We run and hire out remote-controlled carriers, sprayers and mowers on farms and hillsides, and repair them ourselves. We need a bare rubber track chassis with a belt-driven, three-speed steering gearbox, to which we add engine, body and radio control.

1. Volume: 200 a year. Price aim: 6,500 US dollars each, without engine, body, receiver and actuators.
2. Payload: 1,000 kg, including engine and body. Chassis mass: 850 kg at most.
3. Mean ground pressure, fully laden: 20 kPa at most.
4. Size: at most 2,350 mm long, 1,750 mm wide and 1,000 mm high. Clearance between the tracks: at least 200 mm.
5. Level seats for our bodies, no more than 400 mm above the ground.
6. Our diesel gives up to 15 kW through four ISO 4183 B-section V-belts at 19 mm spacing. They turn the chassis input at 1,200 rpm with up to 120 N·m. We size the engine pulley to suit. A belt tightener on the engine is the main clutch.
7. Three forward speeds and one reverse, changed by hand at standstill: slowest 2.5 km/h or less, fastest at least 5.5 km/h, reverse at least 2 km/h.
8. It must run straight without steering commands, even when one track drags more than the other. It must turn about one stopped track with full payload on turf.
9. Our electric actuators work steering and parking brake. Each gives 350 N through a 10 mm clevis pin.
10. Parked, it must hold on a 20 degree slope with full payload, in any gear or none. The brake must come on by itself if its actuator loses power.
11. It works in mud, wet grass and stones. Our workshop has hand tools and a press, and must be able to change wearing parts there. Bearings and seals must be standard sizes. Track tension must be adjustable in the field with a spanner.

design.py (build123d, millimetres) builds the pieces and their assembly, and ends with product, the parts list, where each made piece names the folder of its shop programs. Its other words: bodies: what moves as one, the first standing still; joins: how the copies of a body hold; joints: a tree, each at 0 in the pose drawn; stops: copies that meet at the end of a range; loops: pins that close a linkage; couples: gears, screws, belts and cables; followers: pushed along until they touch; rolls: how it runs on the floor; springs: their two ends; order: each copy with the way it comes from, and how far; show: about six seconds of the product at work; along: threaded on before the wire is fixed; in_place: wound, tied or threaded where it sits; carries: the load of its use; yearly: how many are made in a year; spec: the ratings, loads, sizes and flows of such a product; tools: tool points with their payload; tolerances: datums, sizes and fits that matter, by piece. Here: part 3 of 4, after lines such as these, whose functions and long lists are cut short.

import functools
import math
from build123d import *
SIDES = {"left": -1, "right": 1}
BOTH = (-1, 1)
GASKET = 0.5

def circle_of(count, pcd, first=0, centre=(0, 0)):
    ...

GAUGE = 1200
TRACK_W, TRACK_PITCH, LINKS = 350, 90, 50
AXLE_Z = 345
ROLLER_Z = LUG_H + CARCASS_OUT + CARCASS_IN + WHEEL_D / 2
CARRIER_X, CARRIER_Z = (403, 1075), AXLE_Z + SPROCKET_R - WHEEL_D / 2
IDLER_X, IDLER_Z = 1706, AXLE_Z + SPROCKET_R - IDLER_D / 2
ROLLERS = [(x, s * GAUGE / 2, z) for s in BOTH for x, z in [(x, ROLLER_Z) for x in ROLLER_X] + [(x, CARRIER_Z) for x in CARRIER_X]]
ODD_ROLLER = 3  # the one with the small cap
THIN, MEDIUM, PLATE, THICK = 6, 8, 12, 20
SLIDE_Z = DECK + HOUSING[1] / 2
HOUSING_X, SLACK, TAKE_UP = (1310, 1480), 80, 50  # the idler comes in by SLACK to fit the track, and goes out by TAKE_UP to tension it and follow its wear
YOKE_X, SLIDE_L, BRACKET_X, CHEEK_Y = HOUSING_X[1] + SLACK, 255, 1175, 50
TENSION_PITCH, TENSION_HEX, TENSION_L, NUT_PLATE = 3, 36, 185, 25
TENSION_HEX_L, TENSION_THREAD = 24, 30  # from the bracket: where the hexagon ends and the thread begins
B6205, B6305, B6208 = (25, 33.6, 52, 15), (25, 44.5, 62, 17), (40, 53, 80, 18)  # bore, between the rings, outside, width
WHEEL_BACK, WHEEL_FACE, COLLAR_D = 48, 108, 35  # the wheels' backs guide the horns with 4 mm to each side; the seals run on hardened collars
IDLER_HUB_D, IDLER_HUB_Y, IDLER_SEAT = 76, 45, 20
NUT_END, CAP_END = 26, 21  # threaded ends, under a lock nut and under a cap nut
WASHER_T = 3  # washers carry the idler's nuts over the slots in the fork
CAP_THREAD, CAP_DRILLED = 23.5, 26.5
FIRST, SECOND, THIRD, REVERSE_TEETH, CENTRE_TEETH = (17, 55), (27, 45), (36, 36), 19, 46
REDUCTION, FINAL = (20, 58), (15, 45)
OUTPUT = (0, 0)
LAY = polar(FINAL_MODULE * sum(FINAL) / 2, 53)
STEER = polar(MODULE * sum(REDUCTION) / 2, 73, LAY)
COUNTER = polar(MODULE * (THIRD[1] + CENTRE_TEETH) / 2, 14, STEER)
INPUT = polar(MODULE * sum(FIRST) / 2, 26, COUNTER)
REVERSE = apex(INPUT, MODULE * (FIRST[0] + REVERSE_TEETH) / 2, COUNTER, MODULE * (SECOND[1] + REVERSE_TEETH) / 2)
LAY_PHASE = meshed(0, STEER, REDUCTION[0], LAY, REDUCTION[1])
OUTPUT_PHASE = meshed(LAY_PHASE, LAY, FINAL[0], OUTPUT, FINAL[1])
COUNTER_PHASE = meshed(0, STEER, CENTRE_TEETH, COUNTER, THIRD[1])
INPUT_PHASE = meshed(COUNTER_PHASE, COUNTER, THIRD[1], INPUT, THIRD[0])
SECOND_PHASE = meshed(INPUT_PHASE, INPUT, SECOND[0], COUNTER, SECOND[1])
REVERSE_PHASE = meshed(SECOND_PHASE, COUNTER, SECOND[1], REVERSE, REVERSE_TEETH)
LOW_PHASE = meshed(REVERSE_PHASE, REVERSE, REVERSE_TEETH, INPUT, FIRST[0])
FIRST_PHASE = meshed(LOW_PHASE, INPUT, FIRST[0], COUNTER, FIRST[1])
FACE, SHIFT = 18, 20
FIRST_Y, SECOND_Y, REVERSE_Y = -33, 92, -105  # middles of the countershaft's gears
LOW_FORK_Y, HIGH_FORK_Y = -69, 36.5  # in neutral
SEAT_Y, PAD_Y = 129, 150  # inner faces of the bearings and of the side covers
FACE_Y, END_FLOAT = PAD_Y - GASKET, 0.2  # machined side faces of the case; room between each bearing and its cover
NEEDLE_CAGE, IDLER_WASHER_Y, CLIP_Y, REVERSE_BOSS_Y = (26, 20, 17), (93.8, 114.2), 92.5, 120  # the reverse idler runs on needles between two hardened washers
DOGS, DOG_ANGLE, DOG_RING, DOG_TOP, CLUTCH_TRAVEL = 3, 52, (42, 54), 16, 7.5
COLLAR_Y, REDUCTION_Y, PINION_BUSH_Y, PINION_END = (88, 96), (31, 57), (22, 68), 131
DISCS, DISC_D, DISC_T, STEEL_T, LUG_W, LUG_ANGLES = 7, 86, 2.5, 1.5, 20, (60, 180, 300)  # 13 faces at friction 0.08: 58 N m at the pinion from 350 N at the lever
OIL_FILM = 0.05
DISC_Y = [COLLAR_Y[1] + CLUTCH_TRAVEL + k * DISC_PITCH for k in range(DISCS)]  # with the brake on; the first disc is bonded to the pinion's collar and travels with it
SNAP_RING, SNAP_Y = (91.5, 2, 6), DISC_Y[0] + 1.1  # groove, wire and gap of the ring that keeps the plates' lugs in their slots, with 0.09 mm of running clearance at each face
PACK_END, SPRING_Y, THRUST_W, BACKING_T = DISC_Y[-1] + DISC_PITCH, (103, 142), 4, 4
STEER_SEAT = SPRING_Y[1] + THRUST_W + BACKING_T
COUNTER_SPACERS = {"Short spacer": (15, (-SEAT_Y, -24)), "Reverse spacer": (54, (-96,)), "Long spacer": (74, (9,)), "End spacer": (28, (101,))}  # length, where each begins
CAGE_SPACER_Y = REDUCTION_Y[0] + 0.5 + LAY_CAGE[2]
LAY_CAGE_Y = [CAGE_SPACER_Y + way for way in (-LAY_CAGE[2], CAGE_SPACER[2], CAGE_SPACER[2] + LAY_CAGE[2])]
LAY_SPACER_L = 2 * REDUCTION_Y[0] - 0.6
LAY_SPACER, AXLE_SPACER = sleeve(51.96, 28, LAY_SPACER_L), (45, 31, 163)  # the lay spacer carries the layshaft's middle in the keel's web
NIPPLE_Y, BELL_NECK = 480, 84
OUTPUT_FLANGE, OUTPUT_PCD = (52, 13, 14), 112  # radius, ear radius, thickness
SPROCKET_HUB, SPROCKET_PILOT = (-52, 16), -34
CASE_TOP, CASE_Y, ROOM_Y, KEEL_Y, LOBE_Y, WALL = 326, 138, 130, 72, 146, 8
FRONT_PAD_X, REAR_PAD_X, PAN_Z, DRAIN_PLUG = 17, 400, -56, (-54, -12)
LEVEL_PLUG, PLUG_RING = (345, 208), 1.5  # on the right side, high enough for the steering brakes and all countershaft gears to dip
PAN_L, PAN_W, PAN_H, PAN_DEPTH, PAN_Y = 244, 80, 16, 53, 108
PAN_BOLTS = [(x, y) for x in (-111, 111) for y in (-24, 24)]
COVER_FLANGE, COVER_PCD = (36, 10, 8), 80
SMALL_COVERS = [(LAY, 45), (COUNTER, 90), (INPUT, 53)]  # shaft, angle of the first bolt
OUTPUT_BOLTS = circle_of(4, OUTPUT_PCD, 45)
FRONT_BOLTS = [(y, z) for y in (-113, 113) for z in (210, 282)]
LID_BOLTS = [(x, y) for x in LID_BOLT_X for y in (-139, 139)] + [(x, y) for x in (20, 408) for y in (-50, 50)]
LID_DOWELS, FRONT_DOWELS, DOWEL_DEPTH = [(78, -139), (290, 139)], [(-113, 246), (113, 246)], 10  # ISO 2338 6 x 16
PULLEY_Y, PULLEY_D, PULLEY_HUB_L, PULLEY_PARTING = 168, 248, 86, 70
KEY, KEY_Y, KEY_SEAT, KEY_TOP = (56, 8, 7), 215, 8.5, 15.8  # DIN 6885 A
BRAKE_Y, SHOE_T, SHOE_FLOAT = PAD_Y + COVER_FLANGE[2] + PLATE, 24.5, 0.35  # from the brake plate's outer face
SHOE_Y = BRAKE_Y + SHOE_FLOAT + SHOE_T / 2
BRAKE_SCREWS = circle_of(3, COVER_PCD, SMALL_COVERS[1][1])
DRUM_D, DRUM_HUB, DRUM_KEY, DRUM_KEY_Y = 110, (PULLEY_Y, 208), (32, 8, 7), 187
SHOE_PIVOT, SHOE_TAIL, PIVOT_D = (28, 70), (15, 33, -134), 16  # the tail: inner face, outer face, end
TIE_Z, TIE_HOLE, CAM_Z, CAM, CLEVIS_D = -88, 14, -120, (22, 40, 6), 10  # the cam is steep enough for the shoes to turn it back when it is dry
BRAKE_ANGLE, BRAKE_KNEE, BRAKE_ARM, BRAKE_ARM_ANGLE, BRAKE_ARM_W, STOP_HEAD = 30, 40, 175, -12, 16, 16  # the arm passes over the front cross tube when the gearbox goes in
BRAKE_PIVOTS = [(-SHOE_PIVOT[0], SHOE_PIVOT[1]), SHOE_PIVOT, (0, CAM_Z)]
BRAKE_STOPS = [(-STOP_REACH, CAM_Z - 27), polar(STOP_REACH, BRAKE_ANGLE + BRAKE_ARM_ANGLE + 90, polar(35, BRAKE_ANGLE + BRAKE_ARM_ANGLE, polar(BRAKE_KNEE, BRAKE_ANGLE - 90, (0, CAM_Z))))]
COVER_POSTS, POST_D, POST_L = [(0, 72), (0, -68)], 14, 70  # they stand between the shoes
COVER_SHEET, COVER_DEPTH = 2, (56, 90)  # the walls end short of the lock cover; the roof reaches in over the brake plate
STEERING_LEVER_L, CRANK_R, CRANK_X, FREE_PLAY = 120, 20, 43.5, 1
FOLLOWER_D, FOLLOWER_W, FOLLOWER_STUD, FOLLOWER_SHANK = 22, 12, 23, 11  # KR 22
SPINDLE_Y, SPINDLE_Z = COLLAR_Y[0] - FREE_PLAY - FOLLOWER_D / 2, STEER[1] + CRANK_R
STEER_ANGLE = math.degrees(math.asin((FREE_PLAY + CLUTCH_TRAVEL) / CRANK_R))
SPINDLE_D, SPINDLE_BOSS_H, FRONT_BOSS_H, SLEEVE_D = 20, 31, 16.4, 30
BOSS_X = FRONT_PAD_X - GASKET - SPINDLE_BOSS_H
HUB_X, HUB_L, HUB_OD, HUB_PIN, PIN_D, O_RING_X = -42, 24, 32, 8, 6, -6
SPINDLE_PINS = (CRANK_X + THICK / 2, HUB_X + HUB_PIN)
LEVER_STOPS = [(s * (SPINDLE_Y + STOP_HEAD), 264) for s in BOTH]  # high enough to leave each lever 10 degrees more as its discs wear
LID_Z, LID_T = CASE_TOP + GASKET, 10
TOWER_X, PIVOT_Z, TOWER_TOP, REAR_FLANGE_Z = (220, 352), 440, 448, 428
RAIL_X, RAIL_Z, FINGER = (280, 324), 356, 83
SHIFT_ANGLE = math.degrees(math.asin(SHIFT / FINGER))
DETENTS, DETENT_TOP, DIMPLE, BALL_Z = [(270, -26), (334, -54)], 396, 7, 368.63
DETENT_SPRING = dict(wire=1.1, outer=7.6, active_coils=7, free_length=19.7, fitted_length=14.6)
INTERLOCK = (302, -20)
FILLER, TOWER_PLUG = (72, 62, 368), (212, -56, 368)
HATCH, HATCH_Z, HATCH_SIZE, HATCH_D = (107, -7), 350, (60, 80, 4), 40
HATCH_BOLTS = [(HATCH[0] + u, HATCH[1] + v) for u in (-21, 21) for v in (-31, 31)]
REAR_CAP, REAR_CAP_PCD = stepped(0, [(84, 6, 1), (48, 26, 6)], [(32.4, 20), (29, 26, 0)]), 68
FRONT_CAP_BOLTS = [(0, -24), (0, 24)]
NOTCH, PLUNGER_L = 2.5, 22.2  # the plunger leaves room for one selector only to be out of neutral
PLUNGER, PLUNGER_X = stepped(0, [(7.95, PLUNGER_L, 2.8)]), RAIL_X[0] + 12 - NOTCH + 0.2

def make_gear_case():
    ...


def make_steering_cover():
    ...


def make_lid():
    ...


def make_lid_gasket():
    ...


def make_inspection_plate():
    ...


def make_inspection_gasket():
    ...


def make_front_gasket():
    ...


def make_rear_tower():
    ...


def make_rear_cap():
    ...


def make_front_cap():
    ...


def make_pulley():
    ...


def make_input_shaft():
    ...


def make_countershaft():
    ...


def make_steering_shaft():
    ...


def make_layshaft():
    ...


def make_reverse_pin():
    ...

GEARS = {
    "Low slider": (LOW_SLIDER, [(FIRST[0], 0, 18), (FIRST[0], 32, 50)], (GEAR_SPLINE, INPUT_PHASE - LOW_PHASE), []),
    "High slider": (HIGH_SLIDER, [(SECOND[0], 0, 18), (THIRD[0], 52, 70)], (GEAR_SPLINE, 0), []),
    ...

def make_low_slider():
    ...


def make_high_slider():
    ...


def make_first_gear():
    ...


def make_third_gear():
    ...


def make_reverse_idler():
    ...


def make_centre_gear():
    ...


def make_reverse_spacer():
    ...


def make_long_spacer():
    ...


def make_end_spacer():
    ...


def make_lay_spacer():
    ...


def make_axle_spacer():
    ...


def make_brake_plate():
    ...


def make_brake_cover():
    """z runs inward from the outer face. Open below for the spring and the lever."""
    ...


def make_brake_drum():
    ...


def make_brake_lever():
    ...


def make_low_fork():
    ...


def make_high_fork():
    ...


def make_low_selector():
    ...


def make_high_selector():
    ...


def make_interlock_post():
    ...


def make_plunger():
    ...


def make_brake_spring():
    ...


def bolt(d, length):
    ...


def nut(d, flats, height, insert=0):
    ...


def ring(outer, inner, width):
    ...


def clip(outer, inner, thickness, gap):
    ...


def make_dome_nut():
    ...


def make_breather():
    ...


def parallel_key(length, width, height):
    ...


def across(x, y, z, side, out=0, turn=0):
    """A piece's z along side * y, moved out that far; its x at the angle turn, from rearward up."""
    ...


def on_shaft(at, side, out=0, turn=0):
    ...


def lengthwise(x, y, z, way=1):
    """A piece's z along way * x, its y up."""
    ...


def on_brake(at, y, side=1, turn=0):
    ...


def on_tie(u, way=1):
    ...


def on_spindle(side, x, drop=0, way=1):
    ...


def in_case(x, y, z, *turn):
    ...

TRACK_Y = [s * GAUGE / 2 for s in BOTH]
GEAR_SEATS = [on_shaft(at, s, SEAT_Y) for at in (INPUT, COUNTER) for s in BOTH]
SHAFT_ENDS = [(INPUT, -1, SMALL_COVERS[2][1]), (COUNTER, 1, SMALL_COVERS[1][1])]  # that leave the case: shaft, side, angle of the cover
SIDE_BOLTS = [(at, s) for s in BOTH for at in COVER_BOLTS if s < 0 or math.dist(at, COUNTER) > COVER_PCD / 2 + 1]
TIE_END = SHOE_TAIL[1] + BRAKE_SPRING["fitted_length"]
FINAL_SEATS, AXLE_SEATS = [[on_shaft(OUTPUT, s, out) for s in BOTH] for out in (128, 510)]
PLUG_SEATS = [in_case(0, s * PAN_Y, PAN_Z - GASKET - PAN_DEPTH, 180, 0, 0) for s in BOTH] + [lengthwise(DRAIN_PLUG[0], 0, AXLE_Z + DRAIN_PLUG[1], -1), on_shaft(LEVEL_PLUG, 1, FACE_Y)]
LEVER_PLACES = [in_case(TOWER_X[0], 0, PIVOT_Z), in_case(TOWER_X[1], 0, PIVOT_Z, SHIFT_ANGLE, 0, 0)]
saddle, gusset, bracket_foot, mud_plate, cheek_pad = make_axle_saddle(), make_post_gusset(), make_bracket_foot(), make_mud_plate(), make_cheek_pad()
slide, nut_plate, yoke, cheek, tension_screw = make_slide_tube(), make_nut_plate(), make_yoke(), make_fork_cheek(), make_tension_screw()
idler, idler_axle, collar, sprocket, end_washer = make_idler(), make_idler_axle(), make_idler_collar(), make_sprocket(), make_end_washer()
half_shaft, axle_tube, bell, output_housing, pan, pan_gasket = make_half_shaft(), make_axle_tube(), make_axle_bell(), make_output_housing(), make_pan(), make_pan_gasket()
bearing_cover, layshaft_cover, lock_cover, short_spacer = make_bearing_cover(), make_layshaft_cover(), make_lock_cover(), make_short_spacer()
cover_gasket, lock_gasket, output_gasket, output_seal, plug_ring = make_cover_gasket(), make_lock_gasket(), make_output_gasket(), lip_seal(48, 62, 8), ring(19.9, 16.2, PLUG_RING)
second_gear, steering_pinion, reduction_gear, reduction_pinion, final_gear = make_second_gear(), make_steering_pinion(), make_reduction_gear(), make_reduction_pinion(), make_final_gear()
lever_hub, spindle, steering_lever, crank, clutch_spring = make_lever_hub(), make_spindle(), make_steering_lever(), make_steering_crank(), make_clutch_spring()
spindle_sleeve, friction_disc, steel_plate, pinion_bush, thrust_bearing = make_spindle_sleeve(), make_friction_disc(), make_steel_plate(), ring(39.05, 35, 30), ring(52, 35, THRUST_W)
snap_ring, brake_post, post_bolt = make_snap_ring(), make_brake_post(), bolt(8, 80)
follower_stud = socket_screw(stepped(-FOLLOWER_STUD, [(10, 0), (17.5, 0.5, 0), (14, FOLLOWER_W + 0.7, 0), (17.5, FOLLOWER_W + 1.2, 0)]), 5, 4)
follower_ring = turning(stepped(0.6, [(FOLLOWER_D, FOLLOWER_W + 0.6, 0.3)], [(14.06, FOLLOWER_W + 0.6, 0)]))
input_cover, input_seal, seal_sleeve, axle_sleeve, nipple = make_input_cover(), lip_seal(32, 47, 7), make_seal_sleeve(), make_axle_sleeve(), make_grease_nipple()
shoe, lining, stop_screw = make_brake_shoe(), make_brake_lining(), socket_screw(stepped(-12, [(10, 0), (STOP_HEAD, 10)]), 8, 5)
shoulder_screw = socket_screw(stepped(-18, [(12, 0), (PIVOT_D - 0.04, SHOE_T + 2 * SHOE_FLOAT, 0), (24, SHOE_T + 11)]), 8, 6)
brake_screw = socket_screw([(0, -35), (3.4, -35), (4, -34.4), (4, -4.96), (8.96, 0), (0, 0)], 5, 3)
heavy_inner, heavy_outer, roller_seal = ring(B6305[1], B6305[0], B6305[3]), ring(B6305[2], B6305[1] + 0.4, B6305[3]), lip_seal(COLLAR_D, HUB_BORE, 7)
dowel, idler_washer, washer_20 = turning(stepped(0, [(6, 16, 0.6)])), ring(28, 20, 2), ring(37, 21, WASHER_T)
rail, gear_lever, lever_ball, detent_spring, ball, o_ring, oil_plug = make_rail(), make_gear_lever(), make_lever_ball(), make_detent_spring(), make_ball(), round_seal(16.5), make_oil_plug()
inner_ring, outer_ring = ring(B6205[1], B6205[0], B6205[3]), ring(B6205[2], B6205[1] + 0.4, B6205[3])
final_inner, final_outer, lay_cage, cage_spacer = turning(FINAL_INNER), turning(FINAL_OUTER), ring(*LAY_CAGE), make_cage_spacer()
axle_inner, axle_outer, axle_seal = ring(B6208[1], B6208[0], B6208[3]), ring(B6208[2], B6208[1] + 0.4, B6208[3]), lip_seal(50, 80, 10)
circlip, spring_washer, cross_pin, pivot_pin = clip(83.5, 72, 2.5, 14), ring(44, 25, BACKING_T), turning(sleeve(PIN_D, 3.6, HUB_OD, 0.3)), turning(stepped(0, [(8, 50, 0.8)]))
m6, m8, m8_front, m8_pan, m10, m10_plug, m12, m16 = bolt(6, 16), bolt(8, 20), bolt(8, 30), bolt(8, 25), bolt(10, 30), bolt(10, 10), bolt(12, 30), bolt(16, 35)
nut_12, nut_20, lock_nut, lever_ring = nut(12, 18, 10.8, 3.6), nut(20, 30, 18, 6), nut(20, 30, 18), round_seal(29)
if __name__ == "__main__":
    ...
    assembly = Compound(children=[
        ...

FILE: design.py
        *[lengthwise(BRACKET_X, y, SLIDE_Z) * tension_screw for y in TRACK_Y],  # Tension screw
        *[lengthwise(BRACKET_X - THICK, y, SLIDE_Z, -1) * lock_nut for y in TRACK_Y],  # Lock nut
        *[lengthwise(YOKE_X, y, SLIDE_Z, -1) * slide for y in TRACK_Y],  # Slide tube
        *[lengthwise(YOKE_X - SLIDE_L, y, SLIDE_Z, -1) * nut_plate for y in TRACK_Y],  # Nut plate
        *[lengthwise(YOKE_X, y, SLIDE_Z) * yoke for y in TRACK_Y],  # Yoke
        *[across(YOKE_X, y + s * (CHEEK_Y + PLATE / 2), SLIDE_Z, -1, -PLATE / 2) * cheek for y in TRACK_Y for s in BOTH],  # Fork cheek
        *[across(YOKE_X, y + s * (CHEEK_Y + PLATE + THIN / 2), SLIDE_Z, -1, -THIN / 2) * cheek_pad for y in TRACK_Y for s in BOTH],  # Cheek pad
        *[across(IDLER_X, y, IDLER_Z, -1) * idler for y in TRACK_Y],  # Idler
        *[across(IDLER_X, y, IDLER_Z, -1) * idler_axle for y in TRACK_Y],  # Idler axle
        *[across(IDLER_X, y, IDLER_Z, s, IDLER_SEAT) * heavy_inner for y in TRACK_Y for s in BOTH],  # Idler bearing inner
        *[across(IDLER_X, y, IDLER_Z, s, IDLER_SEAT) * heavy_outer for y in TRACK_Y for s in BOTH],  # Idler bearing outer
        *[across(IDLER_X, y, IDLER_Z, s, IDLER_HUB_Y - 7) * roller_seal for y in TRACK_Y for s in BOTH],  # Idler seal
        *[across(IDLER_X, y, IDLER_Z, s, IDLER_SEAT + B6305[3]) * collar for y in TRACK_Y for s in BOTH],  # Idler collar
        *[across(IDLER_X, y, IDLER_Z, s, CHEEK_Y + PLATE) * washer_20 for y in TRACK_Y for s in BOTH],  # Idler washer
        *[across(IDLER_X, y, IDLER_Z, s, CHEEK_Y + PLATE + WASHER_T) * nut_20 for y in TRACK_Y for s in BOTH],  # Idler nut

        in_case(0, 0, 0) * make_gear_case(),  # Gear case-1
        *[in_case(0, s * PAN_Y, PAN_Z, 180, 0, 0) * pan_gasket for s in BOTH],  # Pan gasket
        *[in_case(0, s * PAN_Y, PAN_Z - GASKET, 180, 0, 0) * pan for s in BOTH],  # Pan
        *[in_case(x, s * PAN_Y + y, PAN_Z - GASKET - PAN_H + 1, 180, 0, 0) * m8_pan for s in BOTH for x, y in PAN_BOLTS],  # Pan bolt
        *[place * plug_ring for place in PLUG_SEATS],  # Plug ring
        *[place * Pos(0, 0, PLUG_RING) * oil_plug for place in PLUG_SEATS],  # Oil plug
        *[on_shaft(at, s, FACE_Y, first) * cover_gasket for at, first in SMALL_COVERS for s in BOTH],  # Cover gasket
        *[on_shaft(STEER, s, FACE_Y) * lock_gasket for s in BOTH],  # Lock gasket
        *[on_shaft(OUTPUT, s, FACE_Y) * output_gasket for s in BOTH],  # Output gasket
        *[on_shaft(OUTPUT, s, PAD_Y) * output_housing for s in BOTH],  # Output housing
        *[on_shaft(OUTPUT, s, PAD_Y + 5) * output_seal for s in BOTH],  # Output seal
        *[on_shaft(at, s, PAD_Y + OUTPUT_FLANGE[2]) * m10 for s in BOTH for at in OUTPUT_BOLTS],  # Housing bolt
        *[on_shaft(OUTPUT, s) * axle_tube for s in BOTH],  # Axle tube
        *[on_shaft(OUTPUT, s) * bell for s in BOTH],  # Axle bell
        *[place * final_inner for place in FINAL_SEATS],  # Final bearing inner
        *[place * final_outer for place in FINAL_SEATS],  # Final bearing outer
        *[place * axle_inner for place in AXLE_SEATS],  # Axle bearing inner
        *[place * axle_outer for place in AXLE_SEATS],  # Axle bearing outer
        *[on_shaft(OUTPUT, s, 528.05) * circlip for s in BOTH],  # Circlip
        *[on_shaft(OUTPUT, s, 534) * axle_seal for s in BOTH],  # Axle seal
        *[on_shaft(OUTPUT, s, 528) * axle_sleeve for s in BOTH],  # Axle sleeve
        *[lengthwise(BELL_NECK / 2, s * NIPPLE_Y, AXLE_Z) * nipple for s in BOTH],  # Grease nipple
        *[on_shaft(OUTPUT, s, 0, OUTPUT_PHASE) * half_shaft for s in BOTH],  # Half shaft
        *[on_shaft(OUTPUT, s, 0, OUTPUT_PHASE) * final_gear for s in BOTH],  # Final gear
        on_shaft(OUTPUT, -1, -AXLE_SPACER[2] / 2) * make_axle_spacer(),  # Axle spacer-1
        *[on_shaft(OUTPUT, s, GAUGE / 2, OUTPUT_PHASE) * sprocket for s in BOTH],  # Sprocket
        *[on_shaft(OUTPUT, s, GAUGE / 2 + SPROCKET_HUB[1]) * end_washer for s in BOTH],  # End washer
        *[on_shaft(OUTPUT, s, GAUGE / 2 + SPROCKET_HUB[1] + MEDIUM) * m16 for s in BOTH],  # Sprocket bolt

        on_shaft(LAY, -1) * make_layshaft(),  # Layshaft-1
        on_shaft(LAY, -1, -LAY_SPACER_L / 2) * make_lay_spacer(),  # Lay spacer-1
        *[on_shaft(LAY, s, 0, LAY_PHASE) * reduction_pinion for s in BOTH],  # Reduction pinion
        *[on_shaft(LAY, s, REDUCTION_Y[0], LAY_PHASE) * reduction_gear for s in BOTH],  # Reduction gear
        *[on_shaft(LAY, s, y) * lay_cage for s in BOTH for y in LAY_CAGE_Y],  # Lay cage
        *[on_shaft(LAY, s, CAGE_SPACER_Y) * cage_spacer for s in BOTH],  # Cage spacer
        *[on_shaft(LAY, s, PAD_Y, SMALL_COVERS[0][1]) * layshaft_cover for s in BOTH],  # Layshaft cover
        on_shaft(STEER, -1) * make_steering_shaft(),  # Steering shaft-1
        on_shaft(STEER, -1) * make_centre_gear(),  # Centre gear-1
        *[on_shaft(STEER, s) * steering_pinion for s in BOTH],  # Steering pinion
        *[on_shaft(STEER, s, y) * pinion_bush for s in BOTH for y in PINION_BUSH_Y],  # Pinion bush
        *[on_shaft(STEER, s, y) * friction_disc for s in BOTH for y in (COLLAR_Y[1], *DISC_Y[1:])],  # Friction disc
        *[on_shaft(STEER, s, SNAP_Y) * snap_ring for s in BOTH],  # Snap ring
        *[on_shaft(STEER, s, y + DISC_T + OIL_FILM) * steel_plate for s in BOTH for y in DISC_Y],  # Steel plate
        *[on_shaft(STEER, s, SPRING_Y[0]) * clutch_spring for s in BOTH],  # Clutch spring
        *[on_shaft(STEER, s, SPRING_Y[1]) * thrust_bearing for s in BOTH],  # Thrust bearing
        *[on_shaft(STEER, s, STEER_SEAT - BACKING_T) * spring_washer for s in BOTH],  # Backing washer
        *[on_shaft(STEER, s, STEER_SEAT) * heavy_inner for s in BOTH],  # Steering bearing inner
        *[on_shaft(STEER, s, STEER_SEAT) * heavy_outer for s in BOTH],  # Steering bearing outer
        *[on_shaft(STEER, s, PAD_Y) * lock_cover for s in BOTH],  # Lock cover
        on_shaft(COUNTER, 1, 0, COUNTER_PHASE) * make_countershaft(),  # Countershaft-1
        on_shaft(COUNTER, -1, -FIRST_Y - FACE / 2, FIRST_PHASE) * make_first_gear(),  # First gear-1
        *[on_shaft(COUNTER, -1, -y - FACE / 2, SECOND_PHASE) * second_gear for y in (SECOND_Y, REVERSE_Y)],  # Second gear
        on_shaft(COUNTER, -1, -FACE / 2, COUNTER_PHASE) * make_third_gear(),  # Third gear-1
        *[on_shaft(COUNTER, 1, y) * short_spacer for y in COUNTER_SPACERS["Short spacer"][1]],  # Short spacer
        on_shaft(COUNTER, 1, *COUNTER_SPACERS["Reverse spacer"][1]) * make_reverse_spacer(),  # Reverse spacer-1
        on_shaft(COUNTER, 1, *COUNTER_SPACERS["Long spacer"][1]) * make_long_spacer(),  # Long spacer-1
        on_shaft(COUNTER, 1, *COUNTER_SPACERS["End spacer"][1]) * make_end_spacer(),  # End spacer-1
        on_shaft(REVERSE, -1) * make_reverse_pin(),  # Reverse pin-1
        on_shaft(REVERSE, -1, -REVERSE_Y - FACE / 2, REVERSE_PHASE) * make_reverse_idler(),  # Reverse idler-1
        on_shaft(REVERSE, -1, -REVERSE_Y - NEEDLE_CAGE[2] / 2) * ring(*NEEDLE_CAGE),  # Needle cage-1
        *[on_shaft(REVERSE, -1, y) * idler_washer for y in IDLER_WASHER_Y],  # Thrust washer
        on_shaft(REVERSE, -1, CLIP_Y, 270) * clip(23, 12, 1.3, 10),  # E-clip-1
        on_shaft(INPUT, -1, 0, INPUT_PHASE) * make_input_shaft(),  # Input shaft-1
        on_shaft(INPUT, -1, -LOW_FORK_Y - 25, LOW_PHASE) * make_low_slider(),  # Low slider-1
        on_shaft(INPUT, -1, -SECOND_Y - FACE / 2, INPUT_PHASE) * make_high_slider(),  # High slider-1
        *[place * inner_ring for place in GEAR_SEATS],  # Gear bearing inner
        *[place * outer_ring for place in GEAR_SEATS],  # Gear bearing outer
        *[on_shaft(at, -s, PAD_Y, turn) * bearing_cover for at, s, turn in SHAFT_ENDS[::-1]],  # Bearing cover
        *[on_shaft(at, s, PAD_Y, turn) * input_cover for at, s, turn in SHAFT_ENDS],  # Input cover
        *[on_shaft(at, s, PAD_Y + COVER_FLANGE[2]) * m8 for at, s in SIDE_BOLTS],  # Cover bolt
        *[on_shaft(at, s, PAD_Y + 4) * input_seal for at, s, _ in SHAFT_ENDS],  # Input seal
        *[on_shaft(at, s, SEAT_Y + B6205[3]) * seal_sleeve for at, s, _ in SHAFT_ENDS],  # Seal sleeve
        on_shaft(INPUT, -1, KEY_Y, INPUT_PHASE) * Pos(KEY_SEAT, 0) * parallel_key(*KEY),  # Key-1
        on_shaft(INPUT, -1, PULLEY_Y, INPUT_PHASE) * make_pulley(),  # Pulley-1
        on_shaft(INPUT, -1, PULLEY_Y + PULLEY_HUB_L) * washer_20,  # Pulley washer-1
        on_shaft(INPUT, -1, PULLEY_Y + PULLEY_HUB_L + 3) * make_dome_nut(),  # Dome nut-1

        on_brake((0, 0), BRAKE_Y, -1) * make_brake_plate(),  # Brake plate-1
        *[on_brake(at, BRAKE_Y) * brake_screw for at in BRAKE_SCREWS],  # Brake screw
        on_shaft(COUNTER, 1, DRUM_KEY_Y, COUNTER_PHASE) * Pos(KEY_SEAT, 0) * parallel_key(*DRUM_KEY),  # Drum key-1
        on_shaft(COUNTER, 1, 0, COUNTER_PHASE) * make_brake_drum(),  # Brake drum-1
        on_shaft(COUNTER, 1, DRUM_HUB[1]) * washer_20,  # Drum washer-1
        on_shaft(COUNTER, 1, DRUM_HUB[1] + 3) * nut_20,  # Drum nut-1
        *[on_brake((0, 0), SHOE_Y, -s, 90 - 90 * s) * Pos(0, 0, -SHOE_T / 2) * shoe for s in BOTH],  # Brake shoe
        *[on_brake((0, 0), SHOE_Y, -s, 90 - 90 * s) * lining for s in BOTH],  # Brake lining
        on_brake((0, CAM_Z), SHOE_Y + SHOE_T / 2, -1) * make_brake_lever(),  # Brake lever-1
        *[on_brake(at, BRAKE_Y) * shoulder_screw for at in BRAKE_PIVOTS],  # Shoulder screw
        on_tie(-SHOE_TAIL[1], -1) * bolt(12, 180),  # Tie bolt-1
        on_tie(-SHOE_TAIL[0]) * nut(12, 18, 10.8),  # Tie nut-1
        on_tie(SHOE_TAIL[1]) * make_brake_spring(),  # Brake spring-1
        on_tie(TIE_END) * ring(24, 13, 2.5),  # Tie washer-1
        on_tie(TIE_END + 2.5) * nut_12,  # Adjusting nut-1
        *[on_brake(at, BRAKE_Y) * brake_post for at in COVER_POSTS],  # Brake post
        on_brake((0, 0), BRAKE_Y + POST_L + COVER_SHEET, -1) * make_brake_cover(),  # Brake cover-1
        *[on_brake(at, BRAKE_Y + POST_L + COVER_SHEET) * post_bolt for at in COVER_POSTS],  # Post bolt
        *[lengthwise(BOSS_X, y, AXLE_Z + z, -1) * stop_screw for y, z in LEVER_STOPS],  # Stop screw
        *[on_brake(at, BRAKE_Y) * stop_screw for at in BRAKE_STOPS],  # Stop screw

        lengthwise(FRONT_PAD_X, 0, AXLE_Z, -1) * make_front_gasket(),  # Front gasket-1
        lengthwise(FRONT_PAD_X - GASKET, 0, AXLE_Z, -1) * make_steering_cover(),  # Steering cover-1
        *[lengthwise(FRONT_PAD_X - GASKET - FRONT_BOSS_H, y, AXLE_Z + z, -1) * m8_front for y, z in FRONT_BOLTS],  # Front bolt
        *[lengthwise(FRONT_PAD_X + DOWEL_DEPTH, y, AXLE_Z + z, -1) * dowel for y, z in FRONT_DOWELS],  # Dowel
        *[on_spindle(s, CRANK_X - END_FLOAT, way=-1) * spindle_sleeve for s in BOTH],  # Spindle sleeve
        *[on_spindle(s, 0) * spindle for s in BOTH],  # Spindle
        *[on_spindle(s, O_RING_X) * o_ring for s in BOTH],  # O-ring
        *[on_spindle(s, HUB_X) * lever_hub for s in BOTH],  # Lever hub
        *[on_shaft((x, SPINDLE_Z), s, SPINDLE_Y - HUB_OD / 2) * cross_pin for x in SPINDLE_PINS for s in BOTH],  # Cross pin
        *[on_spindle(s, CRANK_X) * crank for s in BOTH],  # Steering crank
        *[on_spindle(s, CRANK_X + THICK, CRANK_R) * follower_stud for s in BOTH],  # Follower stud
        *[on_spindle(s, CRANK_X + THICK, CRANK_R) * follower_ring for s in BOTH],  # Follower ring
        *[on_spindle(s, HUB_X + HUB_L - 7, way=s) * Pos(0, 0, -MEDIUM / 2) * steering_lever for s in BOTH],  # Steering lever

        in_case(0, 0, CASE_TOP) * make_lid_gasket(),  # Lid gasket-1
        in_case(0, 0, 0) * make_lid(),  # Lid-1
        *[in_case(x, y, LID_Z + LID_T - 1) * m8 for x, y in LID_BOLTS],  # Lid bolt
        in_case(*FILLER) * make_breather(),  # Breather-1
        *[in_case(x, y, CASE_TOP - DOWEL_DEPTH) * dowel for x, y in LID_DOWELS],  # Dowel
        in_case(0, 0, HATCH_Z) * make_inspection_gasket(),  # Inspection gasket-1
        in_case(0, 0, HATCH_Z + GASKET) * make_inspection_plate(),  # Inspection plate-1
        *[in_case(x, y, HATCH_Z + GASKET + HATCH_SIZE[2]) * m6 for x, y in HATCH_BOLTS],  # Inspection bolt
        in_case(*TOWER_PLUG, 90, 0, 0) * m10_plug,  # Tower plug-1
        *[on_shaft((x, RAIL_Z), -1) * rail for x in RAIL_X],  # Rail
        in_case(RAIL_X[0], 0, RAIL_Z - THICK / 2) * make_low_selector(),  # Low selector-1
        in_case(RAIL_X[1], SHIFT, RAIL_Z - THICK / 2) * make_high_selector(),  # High selector-1
        on_shaft(INPUT, -1, -LOW_FORK_Y - MEDIUM / 2) * make_low_fork(),  # Low fork-1
        on_shaft(INPUT, -1, -HIGH_FORK_Y - SHIFT - MEDIUM / 2) * make_high_fork(),  # High fork-1
        *[in_case(x, y, BALL_Z) * ball for x, y in DETENTS],  # Detent ball
        *[in_case(x, y, DETENT_TOP - 10 - DETENT_SPRING["fitted_length"]) * detent_spring for x, y in DETENTS],  # Detent spring
        *[in_case(x, y, DETENT_TOP) * m10_plug for x, y in DETENTS],  # Detent plug
        in_case(*INTERLOCK, 0) * make_interlock_post(),  # Interlock post-1
        lengthwise(PLUNGER_X, INTERLOCK[1], AXLE_Z + RAIL_Z) * make_plunger(),  # Plunger-1
        in_case(TOWER_X[1], 0, 0) * make_rear_tower(),  # Rear tower-1
        in_case(TOWER_X[1], 0, REAR_FLANGE_Z) * make_rear_cap(),  # Rear cap-1
        in_case(TOWER_X[0], 0, TOWER_TOP) * make_front_cap(),  # Front cap-1
        *[in_case(TOWER_X[0], y, TOWER_TOP + THIN) * m6 for _, y in FRONT_CAP_BOLTS],  # Cap bolt
        *[in_case(x, y, REAR_FLANGE_Z + 6) * m6 for x, y in circle_of(4, REAR_CAP_PCD, 45, (TOWER_X[1], 0))],  # Cap bolt
        *[place * gear_lever for place in LEVER_PLACES],  # Gear lever
        *[place * lever_ball for place in LEVER_PLACES],  # Lever ball
        *[in_case(x, 0, TOWER_TOP - 1) * lever_ring for x in TOWER_X],  # Lever O-ring
        *[lengthwise(x - 25, 0, AXLE_Z + PIVOT_Z) * pivot_pin for x in TOWER_X],  # Pivot pin
    ])


# ---------------------------------------------------------------- the product
def copies(name, *numbers):
    return [f"{name}-{k}" for k in numbers]


def every(name, count):
    return copies(name, *range(1, count + 1))


def pair(name, k):
    return copies(name, 2 * k - 1, 2 * k)


def each(k, *names):
    return [f"{name}-{k}" for name in names]


def put(what, way, travel):
    return {"put": [what] if isinstance(what, str) else what, "from": list(way), "travel": travel}


def moved(what, *path):
    return {"put": [what] if isinstance(what, str) else what, "path": [list(p) for p in path]}


def hinge(name, at, axis=(0, 1, 0), on="frame", **more):
    return {"name": name, "type": "hinge", "on": on, "moves": name, "at": list(at), "axis": list(axis), **more}


def sliding(name, at, axis, travel, on="frame", **more):
    return {**hinge(name, at, axis, on, **more), "type": "slide", "range": list(travel)}


def shaft_at(at, y=0):
    return [at[0], y, AXLE_Z + at[1]]


def brake_at(u, v):
    return shaft_at((COUNTER[0] + u, COUNTER[1] + v), SHOE_Y)


def geared(follows, drive, teeth, follower, driver):
    return {"follows": follows, "drive": drive, "ratio": -teeth[0] / teeth[1], "between": [follower, driver]}


UP, DOWN, FRONT, REAR, LEFT, RIGHT = (0, 0, 1), (0, 0, -1), (-1, 0, 0), (1, 0, 0), (0, -1, 0), (0, 1, 0)
BLACK, BLUE, GOLD = "#111213 paint", "#1f5488 paint", "brass"
S235, S355, C45, IRON = "mild steel S235", "structural steel S355", "steel C45", "cast iron"
ALLOY, GEAR_STEEL, WEAR_STEEL = "alloy steel 42CrMo4", "case-hardening steel 16MnCr5", "wear steel 450 HB"
MADE = [
    (S355, BLACK, "Side beam, Guide bar, Cross tube, Front cross tube, Rear cross tube, Front post, Carrier post, Axle arm, Gearbox stay, Roller hub, Tension housing, Housing band, "
                  "Tension bracket, Slide tube, Nut plate, Yoke, Fork cheek, Clamp shell, Axle saddle, Post gusset, Bracket foot, Cheek pad"),
    (S235, BLACK, "Nose cap, Mud plate, Tail cap, Tube cap, End washer, Stay shim"),
    (C45, BLACK, "Roller wheel"), (IRON, BLACK, "Idler"), ("ductile iron", BLACK, "Sprocket"),
    (S235, GOLD, "Cap nut"), (S235, "copper", "Small cap nut"), (C45, "zinc steel", "Tension screw"), (ALLOY, "zinc steel", "Spindle"),
    (ALLOY, "blackened steel", "Roller shaft, Idler axle, Half shaft, Input shaft, Countershaft"), (C45, "blackened steel", "Roller collar, Idler collar, Seal sleeve, Axle sleeve"),
    (IRON, BLUE, "Gear case, Lid, Pan, Steering cover, Bearing cover, Input cover, Layshaft cover, Output housing, Pulley, Lock cover, Brake drum"), ("ductile iron", BLUE, "Spindle sleeve"),
    (S355, BLUE, "Axle tube, Axle bell, Rear tower, Rear cap, Front cap, Steering lever, Lever hub, Inspection plate, Brake plate, Brake shoe, Brake lever, Brake cover, Brake post"), (C45, BLUE, "Gear lever, Lever ball"),
    (GEAR_STEEL, "steel", ", ".join(GEARS) + ", Reverse pin, Layshaft"),
    (ALLOY, "steel", "Steering shaft, Rail, Plunger, Low selector, High selector"), (WEAR_STEEL, "steel", "Low fork, High fork"),
    (S355, "steel", ", ".join(COUNTER_SPACERS) + ", Lay spacer, Cage spacer, Axle spacer"),
    (C45, "steel", "Steering crank, Steel plate"), (C45, BLUE, "Interlock post"), ("spring steel", "steel", "Clutch spring, Detent spring, Brake spring"),
    ("card", "card", "Lid gasket, Pan gasket, Front gasket, Cover gasket, Lock gasket, Output gasket, Inspection gasket"),  # oil-proof gasket paper
]
pieces = {name: {"folder": name.lower().replace(" ", "_"), "material": material, "finish": finish} for material, finish, names in MADE for name in names.split(", ")}


def thread(male, d, pitch, start, end):
    return {"male": male, "d": d, "pitch": pitch, "from": [0, 0, start], "to": [0, 0, end]}


def oil_seal(size, grams):
    return {"bought": f"radial shaft seal with dust lip DIN 3760 AS {size}", "material": "rubber NBR", "finish": "black rubber", "grams": grams}


pieces["Roller shaft"]["threads"] = [thread(True, 20, 1.5, s * (WHEEL_FACE + 1), s * (WHEEL_FACE + end)) for s, end in zip(BOTH, (NUT_END, CAP_END))]
pieces["Cap nut"]["threads"] = pieces["Small cap nut"]["threads"] = [thread(False, 20, 1.5, 0, CAP_THREAD)]
pieces["Tension screw"]["threads"] = [thread(True, 24, TENSION_PITCH, TENSION_THREAD, TENSION_L), thread(True, 20, 1.5, -18, -42)]
pieces["Countershaft"]["threads"] = [thread(True, 20, 1.5, 210, 237)]
pieces["Nut plate"]["threads"] = [thread(False, 24, TENSION_PITCH, 0, NUT_PLATE)]

pieces |= {
    "Track": {"bought": f"rubber track belt {TRACK_W} x {TRACK_PITCH} x {LINKS} with steel cores and cords", "material": "rubber NR", "finish": "#3b3e42 rubber", "grams": 100000},
    **{f"Gear bearing {part}": {"bought": "BEARING 6205"} for part in ("inner", "outer")},
    **{f"Axle bearing {part}": {"bought": "deep-groove ball bearing 6208, 40 x 80 x 18", "material": "bearing steel 100Cr6", "finish": "steel", "grams": grams} for part, grams in (("inner", 120), ("outer", 250))},
    **{f"Final bearing {part}": {"bought": "cylindrical roller bearing NJ 208 E, 40 x 80 x 18", "material": "bearing steel 100Cr6", "finish": "steel", "grams": grams} for part, grams in (("inner", 105), ("outer", 285))},
    **{f"{use} bearing {part}": {"bought": "deep-groove ball bearing 6305, 25 x 62 x 17", "material": "bearing steel 100Cr6", "finish": "steel", "grams": grams}
       for use in ("Roller", "Idler", "Steering") for part, grams in (("inner", 95), ("outer", 135))},
    **{f"Follower {part}": {"bought": "cam follower KR 22", "material": "bearing steel 100Cr6", "finish": "steel", **more}
       for part, more in (("stud", {"grams": 26, "threads": [thread(True, 10, 1, -FOLLOWER_SHANK, -FOLLOWER_STUD)]}), ("ring", {"grams": 19}))},
    "Needle cage": {"bought": "needle roller and cage assembly K 20 x 26 x 17", "material": "bearing steel 100Cr6", "finish": "steel", "grams": 16},
    "Thrust bearing": {"bought": "needle thrust bearing AXK 3552 with two washers AS 3552", "material": "bearing steel 100Cr6", "finish": "steel", "grams": 30},
    "Friction disc": {"bought": "sintered bronze wet clutch disc 86 x 54 x 2.5", "material": "sintered bronze", "finish": "bronze", "grams": 58},
    "Brake lining": {"bought": "woven brake lining 20 x 5, from the roll", "material": "phenolic laminate", "finish": "#5a4632 plastic", "grams": 15},
    "Roller seal": oil_seal("35 x 62 x 7", 26), "Idler seal": oil_seal("35 x 62 x 7", 26), "Input seal": oil_seal("32 x 47 x 7", 14),
    "Output seal": oil_seal("48 x 62 x 8", 22), "Axle seal": oil_seal("50 x 80 x 10", 50),  # the outer axle bearing runs in grease between these two
    "Circlip": {"bought": "circlip DIN 472 80 x 2.5", "material": "spring steel", "finish": "blackened steel", "grams": 22, "flexible": True},
    "Snap ring": {"bought": "round wire snap ring 91.5 x 2", "material": "spring steel", "finish": "blackened steel", "grams": 7, "flexible": True},
    "E-clip": {"bought": "DIN6799 12"},
    "Lay cage": {"bought": "needle roller and cage assembly K 28 x 34 x 17", "material": "bearing steel 100Cr6", "finish": "steel", "grams": 24},
    "Pinion bush": {"bought": "bronze bush ISO 4379 35 x 39 x 30", "material": "phosphor bronze", "finish": "bronze", "grams": 61},
    "Thrust washer": {"bought": "support washer DIN 988 20 x 28 x 2", "material": "spring steel", "finish": "steel", "grams": 5},
    "Key": {"bought": "parallel key DIN 6885 A 8 x 7 x 56", "material": C45, "finish": "steel", "grams": 24},
    "Drum key": {"bought": "parallel key DIN 6885 A 8 x 7 x 32", "material": C45, "finish": "steel", "grams": 13},
    "Shoulder screw": {"bought": "shoulder screw ISO 7379 16 x 25, M12", "material": ALLOY, "finish": "blackened steel", "grams": 88, "threads": [thread(True, 12, 1.75, 0, -18)]},
    "Grease nipple": {"bought": "grease nipple DIN 71412 A M6 x 1", "material": "free-cutting steel 11SMnPb30", "finish": "zinc steel", "grams": 3, "threads": [thread(True, 6, 1, 0, -5.5)]},
    **{name: {"bought": size} for name, size in (("Backing washer", "ISO7089 M24"), ("Dowel", "ISO2338 6x16"), ("Stop screw", "ISO4762 M10x12"), ("Brake screw", "ISO10642 M8x35"), ("Drum washer", "ISO7089 M20"),
                                                 ("Drum nut", "ISO10511 M20x1.5"), ("Tie bolt", "ISO4017 M12x180"), ("Tie nut", "ISO4032 M12"), ("Tie washer", "ISO7089 M12"), ("Adjusting nut", "ISO7040 M12"))},
    "Oil plug": {"bought": "screw plug DIN 910 M16 x 1.5", "material": S235, "finish": BLUE, "grams": 38, "threads": [thread(True, 16, 1.5, 0, -12)]},
    "Plug ring": {"bought": "sealing ring DIN 7603 A 16 x 20", "material": "copper", "finish": "copper", "grams": 1.4},
    "Breather": {"bought": "breather filler plug M20 x 1.5", "material": "PA6", "finish": "#173a66 plastic", "grams": 25, "threads": [thread(True, 20, 1.5, 0, -12)]},
    "Pulley washer": {"bought": "ISO7089 M20", "finish": BLUE}, "Dome nut": {"bought": "DIN1587 M20", "finish": BLUE},
    "Roller nut": {"bought": "ISO10511 M20x1.5"}, "Idler nut": {"bought": "ISO10511 M20x1.5"}, "Idler washer": {"bought": "ISO7089 M20"}, "Clamp nut": {"bought": "ISO7040 M12"}, "Lock nut": {"bought": "ISO4032 M20x1.5"},
    # Cap nuts, the dome nut and all bolts in tapped holes are set with a sealing threadlocker, which also shuts the holes that run through into the oil.
    "Sprocket bolt": {"bought": "ISO4017 M16x35", "finish": BLACK}, "Clamp bolt": {"bought": "ISO4017 M12x30"}, "Stay bolt": {"bought": "ISO4017 M12x30"},
    **{name: {"bought": f"ISO4017 {size}", "finish": BLUE} for name, size in (("Pan bolt", "M8x25"), ("Housing bolt", "M10x30"), ("Cover bolt", "M8x20"), ("Front bolt", "M8x30"), ("Lid bolt", "M8x20"),
                                                                            ("Detent plug", "M10x10"), ("Tower plug", "M10x10"), ("Cap bolt", "M6x16"), ("Inspection bolt", "M6x16"), ("Post bolt", "M8x80"))},
    "Cross pin": {"bought": "spring pin ISO 8752 6 x 32", "material": "spring steel", "finish": "blackened steel", "grams": 4.4},
    "Pivot pin": {"bought": "grooved pin ISO 8740 8 x 50", "material": "free-cutting steel 11SMnPb30", "finish": "steel", "grams": 20},
    "Detent ball": {"bought": "BALL 8"}, "O-ring": {"bought": "ORING 16.5x2", "material": "rubber NBR"}, "Lever O-ring": {"bought": "ORING 29x2", "material": "rubber NBR"},
}

bodies = {
    "frame": [],
    "pulley": each(1, "Input shaft", "Pulley", "Key", "Seal sleeve", "Pulley washer", "Dome nut") + pair("Gear bearing inner", 1),
    "low slider": ["Low slider-1"], "high slider": ["High slider-1"], "reverse idler": ["Reverse idler-1", "Needle cage-1"],
    "countershaft": each(1, "Countershaft", "First gear", "Second gear", "Third gear", "Brake drum", "Drum key", "Drum washer", "Drum nut", *COUNTER_SPACERS)
                    + each(2, "Second gear", "Short spacer", "Seal sleeve") + pair("Gear bearing inner", 2),
    "steering shaft": ["Steering shaft-1", "Centre gear-1"] + [c for part in ("Backing washer", "Thrust bearing", "Clutch spring", "Steering bearing inner") for c in every(part, 2)],
    "brake lever": ["Brake lever-1"], "front shoe": each(1, "Brake shoe", "Brake lining", "Tie bolt", "Tie nut", "Brake spring", "Tie washer", "Adjusting nut"), "rear shoe": each(2, "Brake shoe", "Brake lining"),
    "front gear lever": each(1, "Gear lever", "Lever ball"), "rear gear lever": each(2, "Gear lever", "Lever ball"),
    "low selector": ["Low selector-1", "Low fork-1"], "high selector": ["High selector-1", "High fork-1"],
    "low detent": ["Detent ball-1"], "high detent": ["Detent ball-2"], "interlock": ["Plunger-1"],
}
NEUTRAL = {"rear gear lever": -SHIFT_ANGLE}
joints = [
    hinge("pulley", shaft_at(INPUT)), hinge("countershaft", shaft_at(COUNTER)), hinge("steering shaft", shaft_at(STEER)), hinge("reverse idler", shaft_at(REVERSE, REVERSE_Y)),
    hinge("front gear lever", shaft_at((TOWER_X[0], PIVOT_Z)), REAR, range=[-SHIFT_ANGLE, SHIFT_ANGLE], after=NEUTRAL, holds_by=["Detent ball-1", "Low selector-1"]),
    hinge("rear gear lever", shaft_at((TOWER_X[1], PIVOT_Z)), REAR, range=[-2 * SHIFT_ANGLE, 0], holds_by=["Detent ball-2", "High selector-1"]),
    sliding("interlock", shaft_at((INTERLOCK[0], RAIL_Z), INTERLOCK[1]), REAR, (-0.2, NOTCH + 0.1)),
    hinge("brake lever", brake_at(0, CAM_Z), LEFT, range=[0, BRAKE_ANGLE]),
    hinge("front shoe", brake_at(*BRAKE_PIVOTS[0]), RIGHT, range=[0, 0.8]), hinge("rear shoe", brake_at(*BRAKE_PIVOTS[1]), LEFT, range=[0, 0.8]),
]
couples = [
    geared("countershaft", "pulley", SECOND, "Second gear-1", "High slider-1"),
    geared("reverse idler", "countershaft", (SECOND[1], REVERSE_TEETH), "Reverse idler-1", "Second gear-2"),
    geared("steering shaft", "countershaft", (THIRD[1], CENTRE_TEETH), "Centre gear-1", "Third gear-1"),
]
joins = [[*both, "press"] for both in (("Centre gear-1", "Steering shaft-1"), ("Reverse pin-1", "Gear case-1"), *[(part, "Gear case-1") for part in every("Dowel", 4)],
                                       ("Interlock post-1", "Lid-1"), ("Rear tower-1", "Lid-1"), ("Pivot pin-1", "Lid-1"), ("Pivot pin-2", "Rear cap-1"))]
joins += [[part, f"{shaft}-1", "press"] for k, shaft in enumerate(("Input shaft", "Countershaft"), 1) for part in pair("Gear bearing inner", k)]
welds = [("Gearbox stay-1", "Cross tube-1")]  # MIG fillet welds
followers = [{"joint": f"{name} shoe", "between": [f"Brake shoe-{k}", "Brake lever-1"], "toward": -1} for k, name in ((1, "front"), (2, "rear"))]
stops = [{"joint": "brake lever", "at": at, "between": ["Brake lever-1", f"Stop screw-{k}"]} for k, at in ((3, 0), (4, BRAKE_ANGLE))]
stops += [{"joint": f"{name} shoe", "at": 0, "between": [f"Brake lining-{k}", "Brake drum-1"]} for k, name in ((1, "front"), (2, "rear"))]
springs = [{"copy": "Brake spring-1", "from": ["rear shoe", brake_at(SHOE_TAIL[1], TIE_Z)], "to": ["front shoe", brake_at(TIE_END, TIE_Z)]}]
followers += [{"joint": "interlock", "between": ["Plunger-1", "Low selector-1", "High selector-1"], "pushed": True}]
loops = []

for k, (name, lever, travel, y) in enumerate((("low", "front", (-SHIFT, SHIFT), 0), ("high", "rear", (-2 * SHIFT, 0), SHIFT)), 1):
    title, (x, detent_y) = name.title(), DETENTS[k - 1]
    joints += [sliding(f"{name} selector", shaft_at((RAIL_X[k - 1], RAIL_Z)), RIGHT, travel), sliding(f"{name} slider", shaft_at(INPUT), RIGHT, travel, "pulley"),
               sliding(f"{name} detent", shaft_at((x, BALL_Z), detent_y), UP, (0, 2))]
    loops += [{"between": [f"{name} selector", f"{lever} gear lever"], "type": "slot", "along": list(UP), "axis": list(REAR), "at": shaft_at((TOWER_X[k - 1], PIVOT_Z - math.sqrt(FINGER**2 - y**2)), y)}]
    loops += [{"between": [f"{name} selector", f"{name} slider"], "type": "slot", "along": list(UP), "axis": list(RIGHT), "at": shaft_at(INPUT, (LOW_FORK_Y, HIGH_FORK_Y)[k - 1] + y)}]  # the fork in the slider's groove
    followers += [{"joint": f"{name} detent", "between": [f"Detent ball-{k}", f"{title} selector-1"], "toward": -1}]
    springs += [{"copy": f"Detent spring-{k}", "from": ["frame", shaft_at((x, DETENT_TOP - 10), detent_y)], "to": [f"{name} detent", shaft_at((x, DETENT_TOP - 10 - DETENT_SPRING["fitted_length"]), detent_y)]}]
    joins += [[f"Rail-{k}", "Lid-1", "press"]]
    welds += [(f"{title} fork-1", f"{title} selector-1")]

for k, at in enumerate(ROLLERS, 1):
    side = 1 + (at[1] > 0)
    bodies[f"roller {k}"] = each(k, "Roller shaft", "Roller nut") + pair("Roller wheel", k) + pair("Roller collar", k) + pair("Roller bearing inner", k) + ["Small cap nut-1" if k == ODD_ROLLER + 1 else f"Cap nut-{k - (k > ODD_ROLLER)}"]
    joints += [hinge(f"roller {k}", at)]
    couples += [{"follows": f"roller {k}", "drive": f"{list(SIDES)[side - 1]} sprocket", "between": [f"Roller wheel-{2 * k}", f"Sprocket-{side}"], "belt": f"Track-{side}"}]
    joins += [[part, f"Roller hub-{k}", "press"] for part in pair("Roller bearing outer", k) + pair("Roller seal", k)]
    seats = each(side, "Side beam", "Guide bar") if at[2] == ROLLER_Z else [pair("Carrier post", side)[CARRIER_X.index(at[0])]]
    welds += [(f"Roller hub-{k}", seat) for seat in seats]

idler_steps, axle_steps, sprocket_steps, lay_steps, clutch_steps, pack_steps, steering_steps, lever_steps = [], [], [], [], [], [], [], []
for k, (name, s) in enumerate(SIDES.items(), 1):
    y, out, inward = s * GAUGE / 2, (0, s, 0), (0, -s, 0)
    facing, *pack = [part for n in range(1, DISCS + 1) for part in each(n + DISCS * (k - 1), "Friction disc", "Steel plate")]
    bodies["steering shaft"] += pack[1::2]
    needles = [f"Lay cage-{3 * k - 2}", f"Cage spacer-{k}", *copies("Lay cage", 3 * k - 1, 3 * k)]
    bodies |= {
        f"{name} clutch": [f"Steering pinion-{k}", facing] + pair("Pinion bush", k),
        f"{name} reduction": each(k, "Reduction pinion", "Reduction gear") + needles,
        f"{name} sprocket": each(k, "Half shaft", "Final gear", "Axle sleeve", "Sprocket", "End washer", "Sprocket bolt", "Final bearing inner", "Axle bearing inner") + ["Axle spacer-1"] * (k == 1),  # the spacer floats on the ends of both half shafts
        f"{name} steering": each(k, "Spindle", "O-ring", "Lever hub", "Cross pin", "Steering crank", "Follower stud", "Steering lever") + [f"Cross pin-{k + 2}"],
        f"{name} follower": [f"Follower ring-{k}"],
        f"{name} tensioner": each(k, "Slide tube", "Nut plate", "Yoke", "Idler axle") + [c for part in ("Fork cheek", "Cheek pad", "Idler bearing inner", "Idler collar", "Idler washer", "Idler nut") for c in pair(part, k)],
        f"{name} tension screw": each(k, "Tension screw", "Lock nut"),
        f"{name} idler": [f"Idler-{k}"] + pair("Idler bearing outer", k) + pair("Idler seal", k),
    }
    joints += [
        sliding(f"{name} clutch", shaft_at(STEER, s * 50), out, (0, CLUTCH_TRAVEL), "steering shaft"),
        hinge(f"{name} reduction", shaft_at(LAY, s * 78)), hinge(f"{name} sprocket", shaft_at(OUTPUT, s * 330)),
        hinge(f"{name} steering", shaft_at((FRONT_PAD_X, SPINDLE_Z), s * SPINDLE_Y), (s, 0, 0), range=[0, STEER_ANGLE]),
        hinge(f"{name} follower", shaft_at((CRANK_X + THICK + FOLLOWER_W / 2, STEER[1]), s * SPINDLE_Y), REAR, on=f"{name} steering"),
        sliding(f"{name} tensioner", (HOUSING_X[1], y, SLIDE_Z), REAR, (-SLACK, TAKE_UP)),
        hinge(f"{name} tension screw", (BRACKET_X, y, SLIDE_Z), REAR, range=[360 * way / TENSION_PITCH for way in (-TAKE_UP, SLACK)], holds_by=each(k, "Lock nut", "Tension bracket")),
        hinge(f"{name} idler", (IDLER_X, y, IDLER_Z), on=f"{name} tensioner"),
    ]
    couples += [
        geared(f"{name} reduction", "steering shaft", REDUCTION, f"Reduction gear-{k}", f"Steering pinion-{k}"),
        geared(f"{name} sprocket", f"{name} reduction", FINAL, f"Final gear-{k}", f"Reduction pinion-{k}"),
        {"follows": f"{name} idler", "drive": f"{name} sprocket", "between": each(k, "Idler", "Sprocket"), "belt": f"Track-{k}"},
        {"follows": f"{name} tensioner", "drive": f"{name} tension screw", "ratio": -TENSION_PITCH / 360, "between": each(k, "Nut plate", "Tension screw")},
    ]
    followers += [{"joint": f"{name} clutch", "between": each(k, "Steering pinion", "Follower ring") + ["Centre gear-1"], "toward": -1}]
    springs += [{"copy": f"Clutch spring-{k}", "from": ["steering shaft", shaft_at(STEER, s * SPRING_Y[1])], "to": [f"{name} clutch", shaft_at(STEER, s * SPRING_Y[0])]}]
    stops += [{"joint": f"{name} steering", "at": 0, "between": each(k, "Steering lever", "Stop screw")}]
    joins += [[part, f"Idler-{k}", "press"] for part in pair("Idler bearing outer", k) + pair("Idler seal", k)]
    joins += [[*each(k, a, b), "press"] for a, b in (("Axle tube", "Output housing"), ("Axle tube", "Axle bell"), ("Axle seal", "Axle bell"), ("Output seal", "Output housing"),
                                                      ("Axle sleeve", "Half shaft"), ("Input seal", "Input cover"))] + [[f"Spindle sleeve-{k}", "Steering cover-1", "press"]]
    joins += [[part, f"Steering pinion-{k}", "press"] for part in pair("Pinion bush", k)] + [[*each(k, "Brake lining", "Brake shoe"), "glue"], [facing, f"Steering pinion-{k}", "glue"], [*each(k, "Snap ring", "Lock cover"), "snap"]]
    joins += [[part, f"Half shaft-{k}", "press"] for part in each(k, "Final bearing inner", "Axle bearing inner")]
    joins += [[f"Cross pin-{n}", f"Spindle-{k}", "press"] for n in (k, k + 2)]
    welds += [(part, f"Side beam-{k}") for part in each(k, "Nose cap", "Mud plate", "Tail cap", "Front post", "Post gusset", "Tension housing", "Bracket foot") + pair("Carrier post", k) + every("Cross tube", 2)]
    welds += [(f"Tube cap-{k}", "Cross tube-1"), (f"Tube cap-{k + 2}", "Cross tube-2"), (f"Tube cap-{k + 4}", f"Front post-{k}"), ("Front cross tube-1", f"Front post-{k}")]
    welds += [each(k, "Tension bracket", "Bracket foot"), each(k, "Post gusset", "Front post")] + [(part, "Front cross tube-1") for part in each(k, "Post gusset", "Axle saddle")]
    welds += [(part, f"Tension housing-{k}") for part in pair("Housing band", k) + ["Rear cross tube-1"]]
    welds += [(part, seat) for part in pair("Axle arm", k) for seat in ("Front cross tube-1", f"Clamp shell-{k}")]
    welds += [each(k, "Nut plate", "Slide tube"), each(k, "Yoke", "Slide tube"), each(k, "Steering lever", "Lever hub"), *zip(pair("Cheek pad", k), pair("Fork cheek", k))] + [(part, f"Yoke-{k}") for part in pair("Fork cheek", k)]
    idler_steps += [
        {"group": f"{name} idler wheel", "steps": [{"put": [f"Idler-{k}"]}, put(f"Idler axle-{k}", out, 140),
                                                   *[put(each(n, *parts), way, 70) for n, way in ((2 * k - 1, LEFT), (2 * k, RIGHT))
                                                     for parts in (("Idler bearing inner", "Idler bearing outer"), ("Idler seal",), ("Idler collar",))]]},
        {"group": f"{name} fork", "steps": [{"put": [f"Slide tube-{k}"]}, put(f"Nut plate-{k}", FRONT, 30), put(f"Yoke-{k}", REAR, 30), put(pair("Fork cheek", k), REAR, 40),
                                            put(f"Cheek pad-{2 * k - 1}", LEFT, 20), put(f"Cheek pad-{2 * k}", RIGHT, 20), put(f"Tension screw-{k}", FRONT, 90)]},
        put(f"@{name} fork", REAR, 520), moved(f"Lock nut-{k}", (-26, 0, 0), (0, 150 * s, 0)),
        put(f"@{name} idler wheel", REAR, 200), *[put(part, way, 40) for n, way in ((2 * k - 1, LEFT), (2 * k, RIGHT)) for part in each(n, "Idler washer", "Idler nut")],
    ]
    axle_steps += [
        {"group": f"{name} axle", "steps": [{"put": [f"Axle tube-{k}"]}, put(f"Output housing-{k}", inward, 70), put(f"Axle bell-{k}", out, 70), put(f"Half shaft-{k}", out, 500), put(f"Output seal-{k}", inward, 120),
                                            put(each(k, "Final bearing inner", "Final bearing outer"), inward, 100), put(each(k, "Axle bearing inner", "Axle bearing outer"), out, 120),
                                            put(f"Circlip-{k}", out, 100), put(f"Axle sleeve-{k}", out, 100), put(f"Axle seal-{k}", out, 100), put(f"Grease nipple-{k}", REAR, 30)]},
        put(f"Final gear-{k}", DOWN, 180), put(f"Output gasket-{k}", out, 20), put(f"@{name} axle", out, 120), put(pair("Housing bolt", 2 * k - 1), out, 40), put(pair("Housing bolt", 2 * k), out, 40),
    ]
    sprocket_steps += [put(f"Sprocket-{k}", out, 100), put(f"End washer-{k}", out, 20), put(f"Sprocket bolt-{k}", out, 45)]
    lay_steps += [
        {"group": f"{name} cluster", "steps": [{"put": [f"Reduction pinion-{k}"]}, *[put(part, out, 100) for part in needles], put(f"Reduction gear-{k}", inward, 40)]},
        moved(f"@{name} cluster", (72, 0, 70), (0, 0, 280)),
    ]
    clutch_steps += [
        {"group": f"{name} pinion", "steps": [{"put": [f"Steering pinion-{k}"]}, put(f"Pinion bush-{2 * k - 1}", inward, 50), put(f"Pinion bush-{2 * k}", out, 70), put(facing, out, 50)]},
        put(f"@{name} pinion", out, 240), *[put(part, out, 140) for part in each(k, "Clutch spring", "Thrust bearing", "Backing washer")],
    ]
    pack_steps += [
        {"group": f"{name} brake cover", "steps": [{"put": [f"Lock cover-{k}"]}, put(each(k, "Steering bearing inner", "Steering bearing outer"), inward, 80),
                                                   *[put(part, inward, 50) for part in pack[::-1]], put(f"Snap ring-{k}", inward, 20)]},
        put(f"@{name} brake cover", out, 90),
    ]
    steering_steps += [
        {"group": f"{name} spindle", "steps": [{"put": [f"Spindle-{k}"]}, put(f"O-ring-{k}", FRONT, 45), put(f"Steering crank-{k}", REAR, 30), put(f"Cross pin-{k}", out, 40),
                                               put(each(k, "Follower stud", "Follower ring"), REAR, 30)]},
        put(f"Spindle sleeve-{k}", FRONT, 90), put(f"Stop screw-{k}", FRONT, 40), put(f"@{name} spindle", REAR, 130),
    ]
    lever_steps += [{"group": f"{name} lever", "steps": [{"put": [f"Lever hub-{k}"]}, put(f"Steering lever-{k}", REAR, 20)]}, put(f"@{name} lever", FRONT, 130), put(f"Cross pin-{k + 2}", out, 160)]
joins += [[*both, "weld"] for both in welds]

frame_steps = [
    {"put": every("Side beam", 2)}, put([f"Roller hub-{k}" for k, at in enumerate(ROLLERS, 1) if at[2] == ROLLER_Z], DOWN, 60), put(every("Guide bar", 2), DOWN, 30),
    put(every("Mud plate", 2), FRONT, 110), put(every("Nose cap", 2), FRONT, 20), put(every("Tail cap", 2), REAR, 90), put(every("Cross tube", 2) + every("Front post", 2) + every("Tension housing", 2) + every("Bracket foot", 2), UP, 30),
    put(every("Tension bracket", 2), UP, 30), put(every("Post gusset", 2), UP, 200),
    put(copies("Tube cap", 1, 3), LEFT, 50), put(copies("Tube cap", 2, 4), RIGHT, 50), put(["Front cross tube-1", "Rear cross tube-1"], UP, 120), put(copies("Tube cap", 5, 6) + every("Housing band", 4), UP, 120),
    put(every("Carrier post", 4) + ["Gearbox stay-1"], UP, 130), put([f"Roller hub-{k}" for k, at in enumerate(ROLLERS, 1) if at[2] != ROLLER_Z], UP, 60),
    put(every("Axle arm", 4) + every("Axle saddle", 2), FRONT, 130), put(every("Clamp shell", 2), FRONT, 60),
]
roller_steps = [put(every("Roller shaft", len(ROLLERS)), LEFT, 220)]
roller_steps += [put([c for n in range(first, 2 * len(ROLLERS) + 1, 2) for c in each(n, *parts)], way, 110) for first, way in ((1, LEFT), (2, RIGHT))
                 for parts in (("Roller bearing inner", "Roller bearing outer"), ("Roller seal",), ("Roller collar",))]
roller_steps += [put([f"Roller wheel-{2 * k - inner}" for k, at in enumerate(ROLLERS, 1) if at[1:] == (y, z)], way, 90) for y in TRACK_Y for z in (ROLLER_Z, CARRIER_Z) for inner, way in ((1, LEFT), (0, RIGHT))]
roller_steps += [put(every("Cap nut", 9) + ["Small cap nut-1"] + copies("Roller nut", *range(11, 21)), LEFT, 40), put(copies("Cap nut", *range(10, 20)) + every("Roller nut", 10), RIGHT, 40)]
LEVER_WAY = (0, -SHIFT, math.sqrt(FINGER**2 - SHIFT**2))
lid_steps = [
    {"put": ["Lid-1"]}, put(["Interlock post-1", "Rear tower-1"], UP, 120), moved("Plunger-1", (-20, 0, 0), (0, 0, -50)),
    put("Inspection gasket-1", UP, 110), put("Inspection plate-1", UP, 110), put(every("Inspection bolt", 4), UP, 120), put("Tower plug-1", LEFT, 110),
    {"group": "front lever", "steps": [{"put": ["Gear lever-1"]}, put("Lever ball-1", UP, 110)]}, put("@front lever", UP, 120), put("Pivot pin-1", FRONT, 60), put("Lever O-ring-1", UP, 100), put("Front cap-1", UP, 100),
    {"group": "rear lever", "steps": [{"put": ["Gear lever-2"]}, put("Lever ball-2", LEVER_WAY, 110)]},
    {"group": "capped lever", "steps": [{"put": ["Rear cap-1"]}, put("Lever O-ring-2", DOWN, 30),
                                        {**put("@rear lever", DOWN, 110), "turn": {"at": shaft_at((TOWER_X[1], PIVOT_Z)), "axis": list(REAR), "angle": -SHIFT_ANGLE}}, put("Pivot pin-2", REAR, 70)]},
    moved("@capped lever", (0, -12, 6), (0, 0, 110)), put(every("Cap bolt", 6), UP, 30),
    *[{"group": f"{name} selector fork", "steps": [{"put": [f"{name} selector-1"]}, put(f"{name} fork-1", way, 20)]} for name, way in (("Low", LEFT), ("High", RIGHT))],
    put("@Low selector fork", DOWN, 70), put("@High selector fork", DOWN, 120), put(every("Rail", 2), LEFT, 280),
    put(every("Detent ball", 2), UP, 100), put("Detent spring-1", UP, 100), put("Detent spring-2", UP, 100), put(every("Detent plug", 2), UP, 80),
]
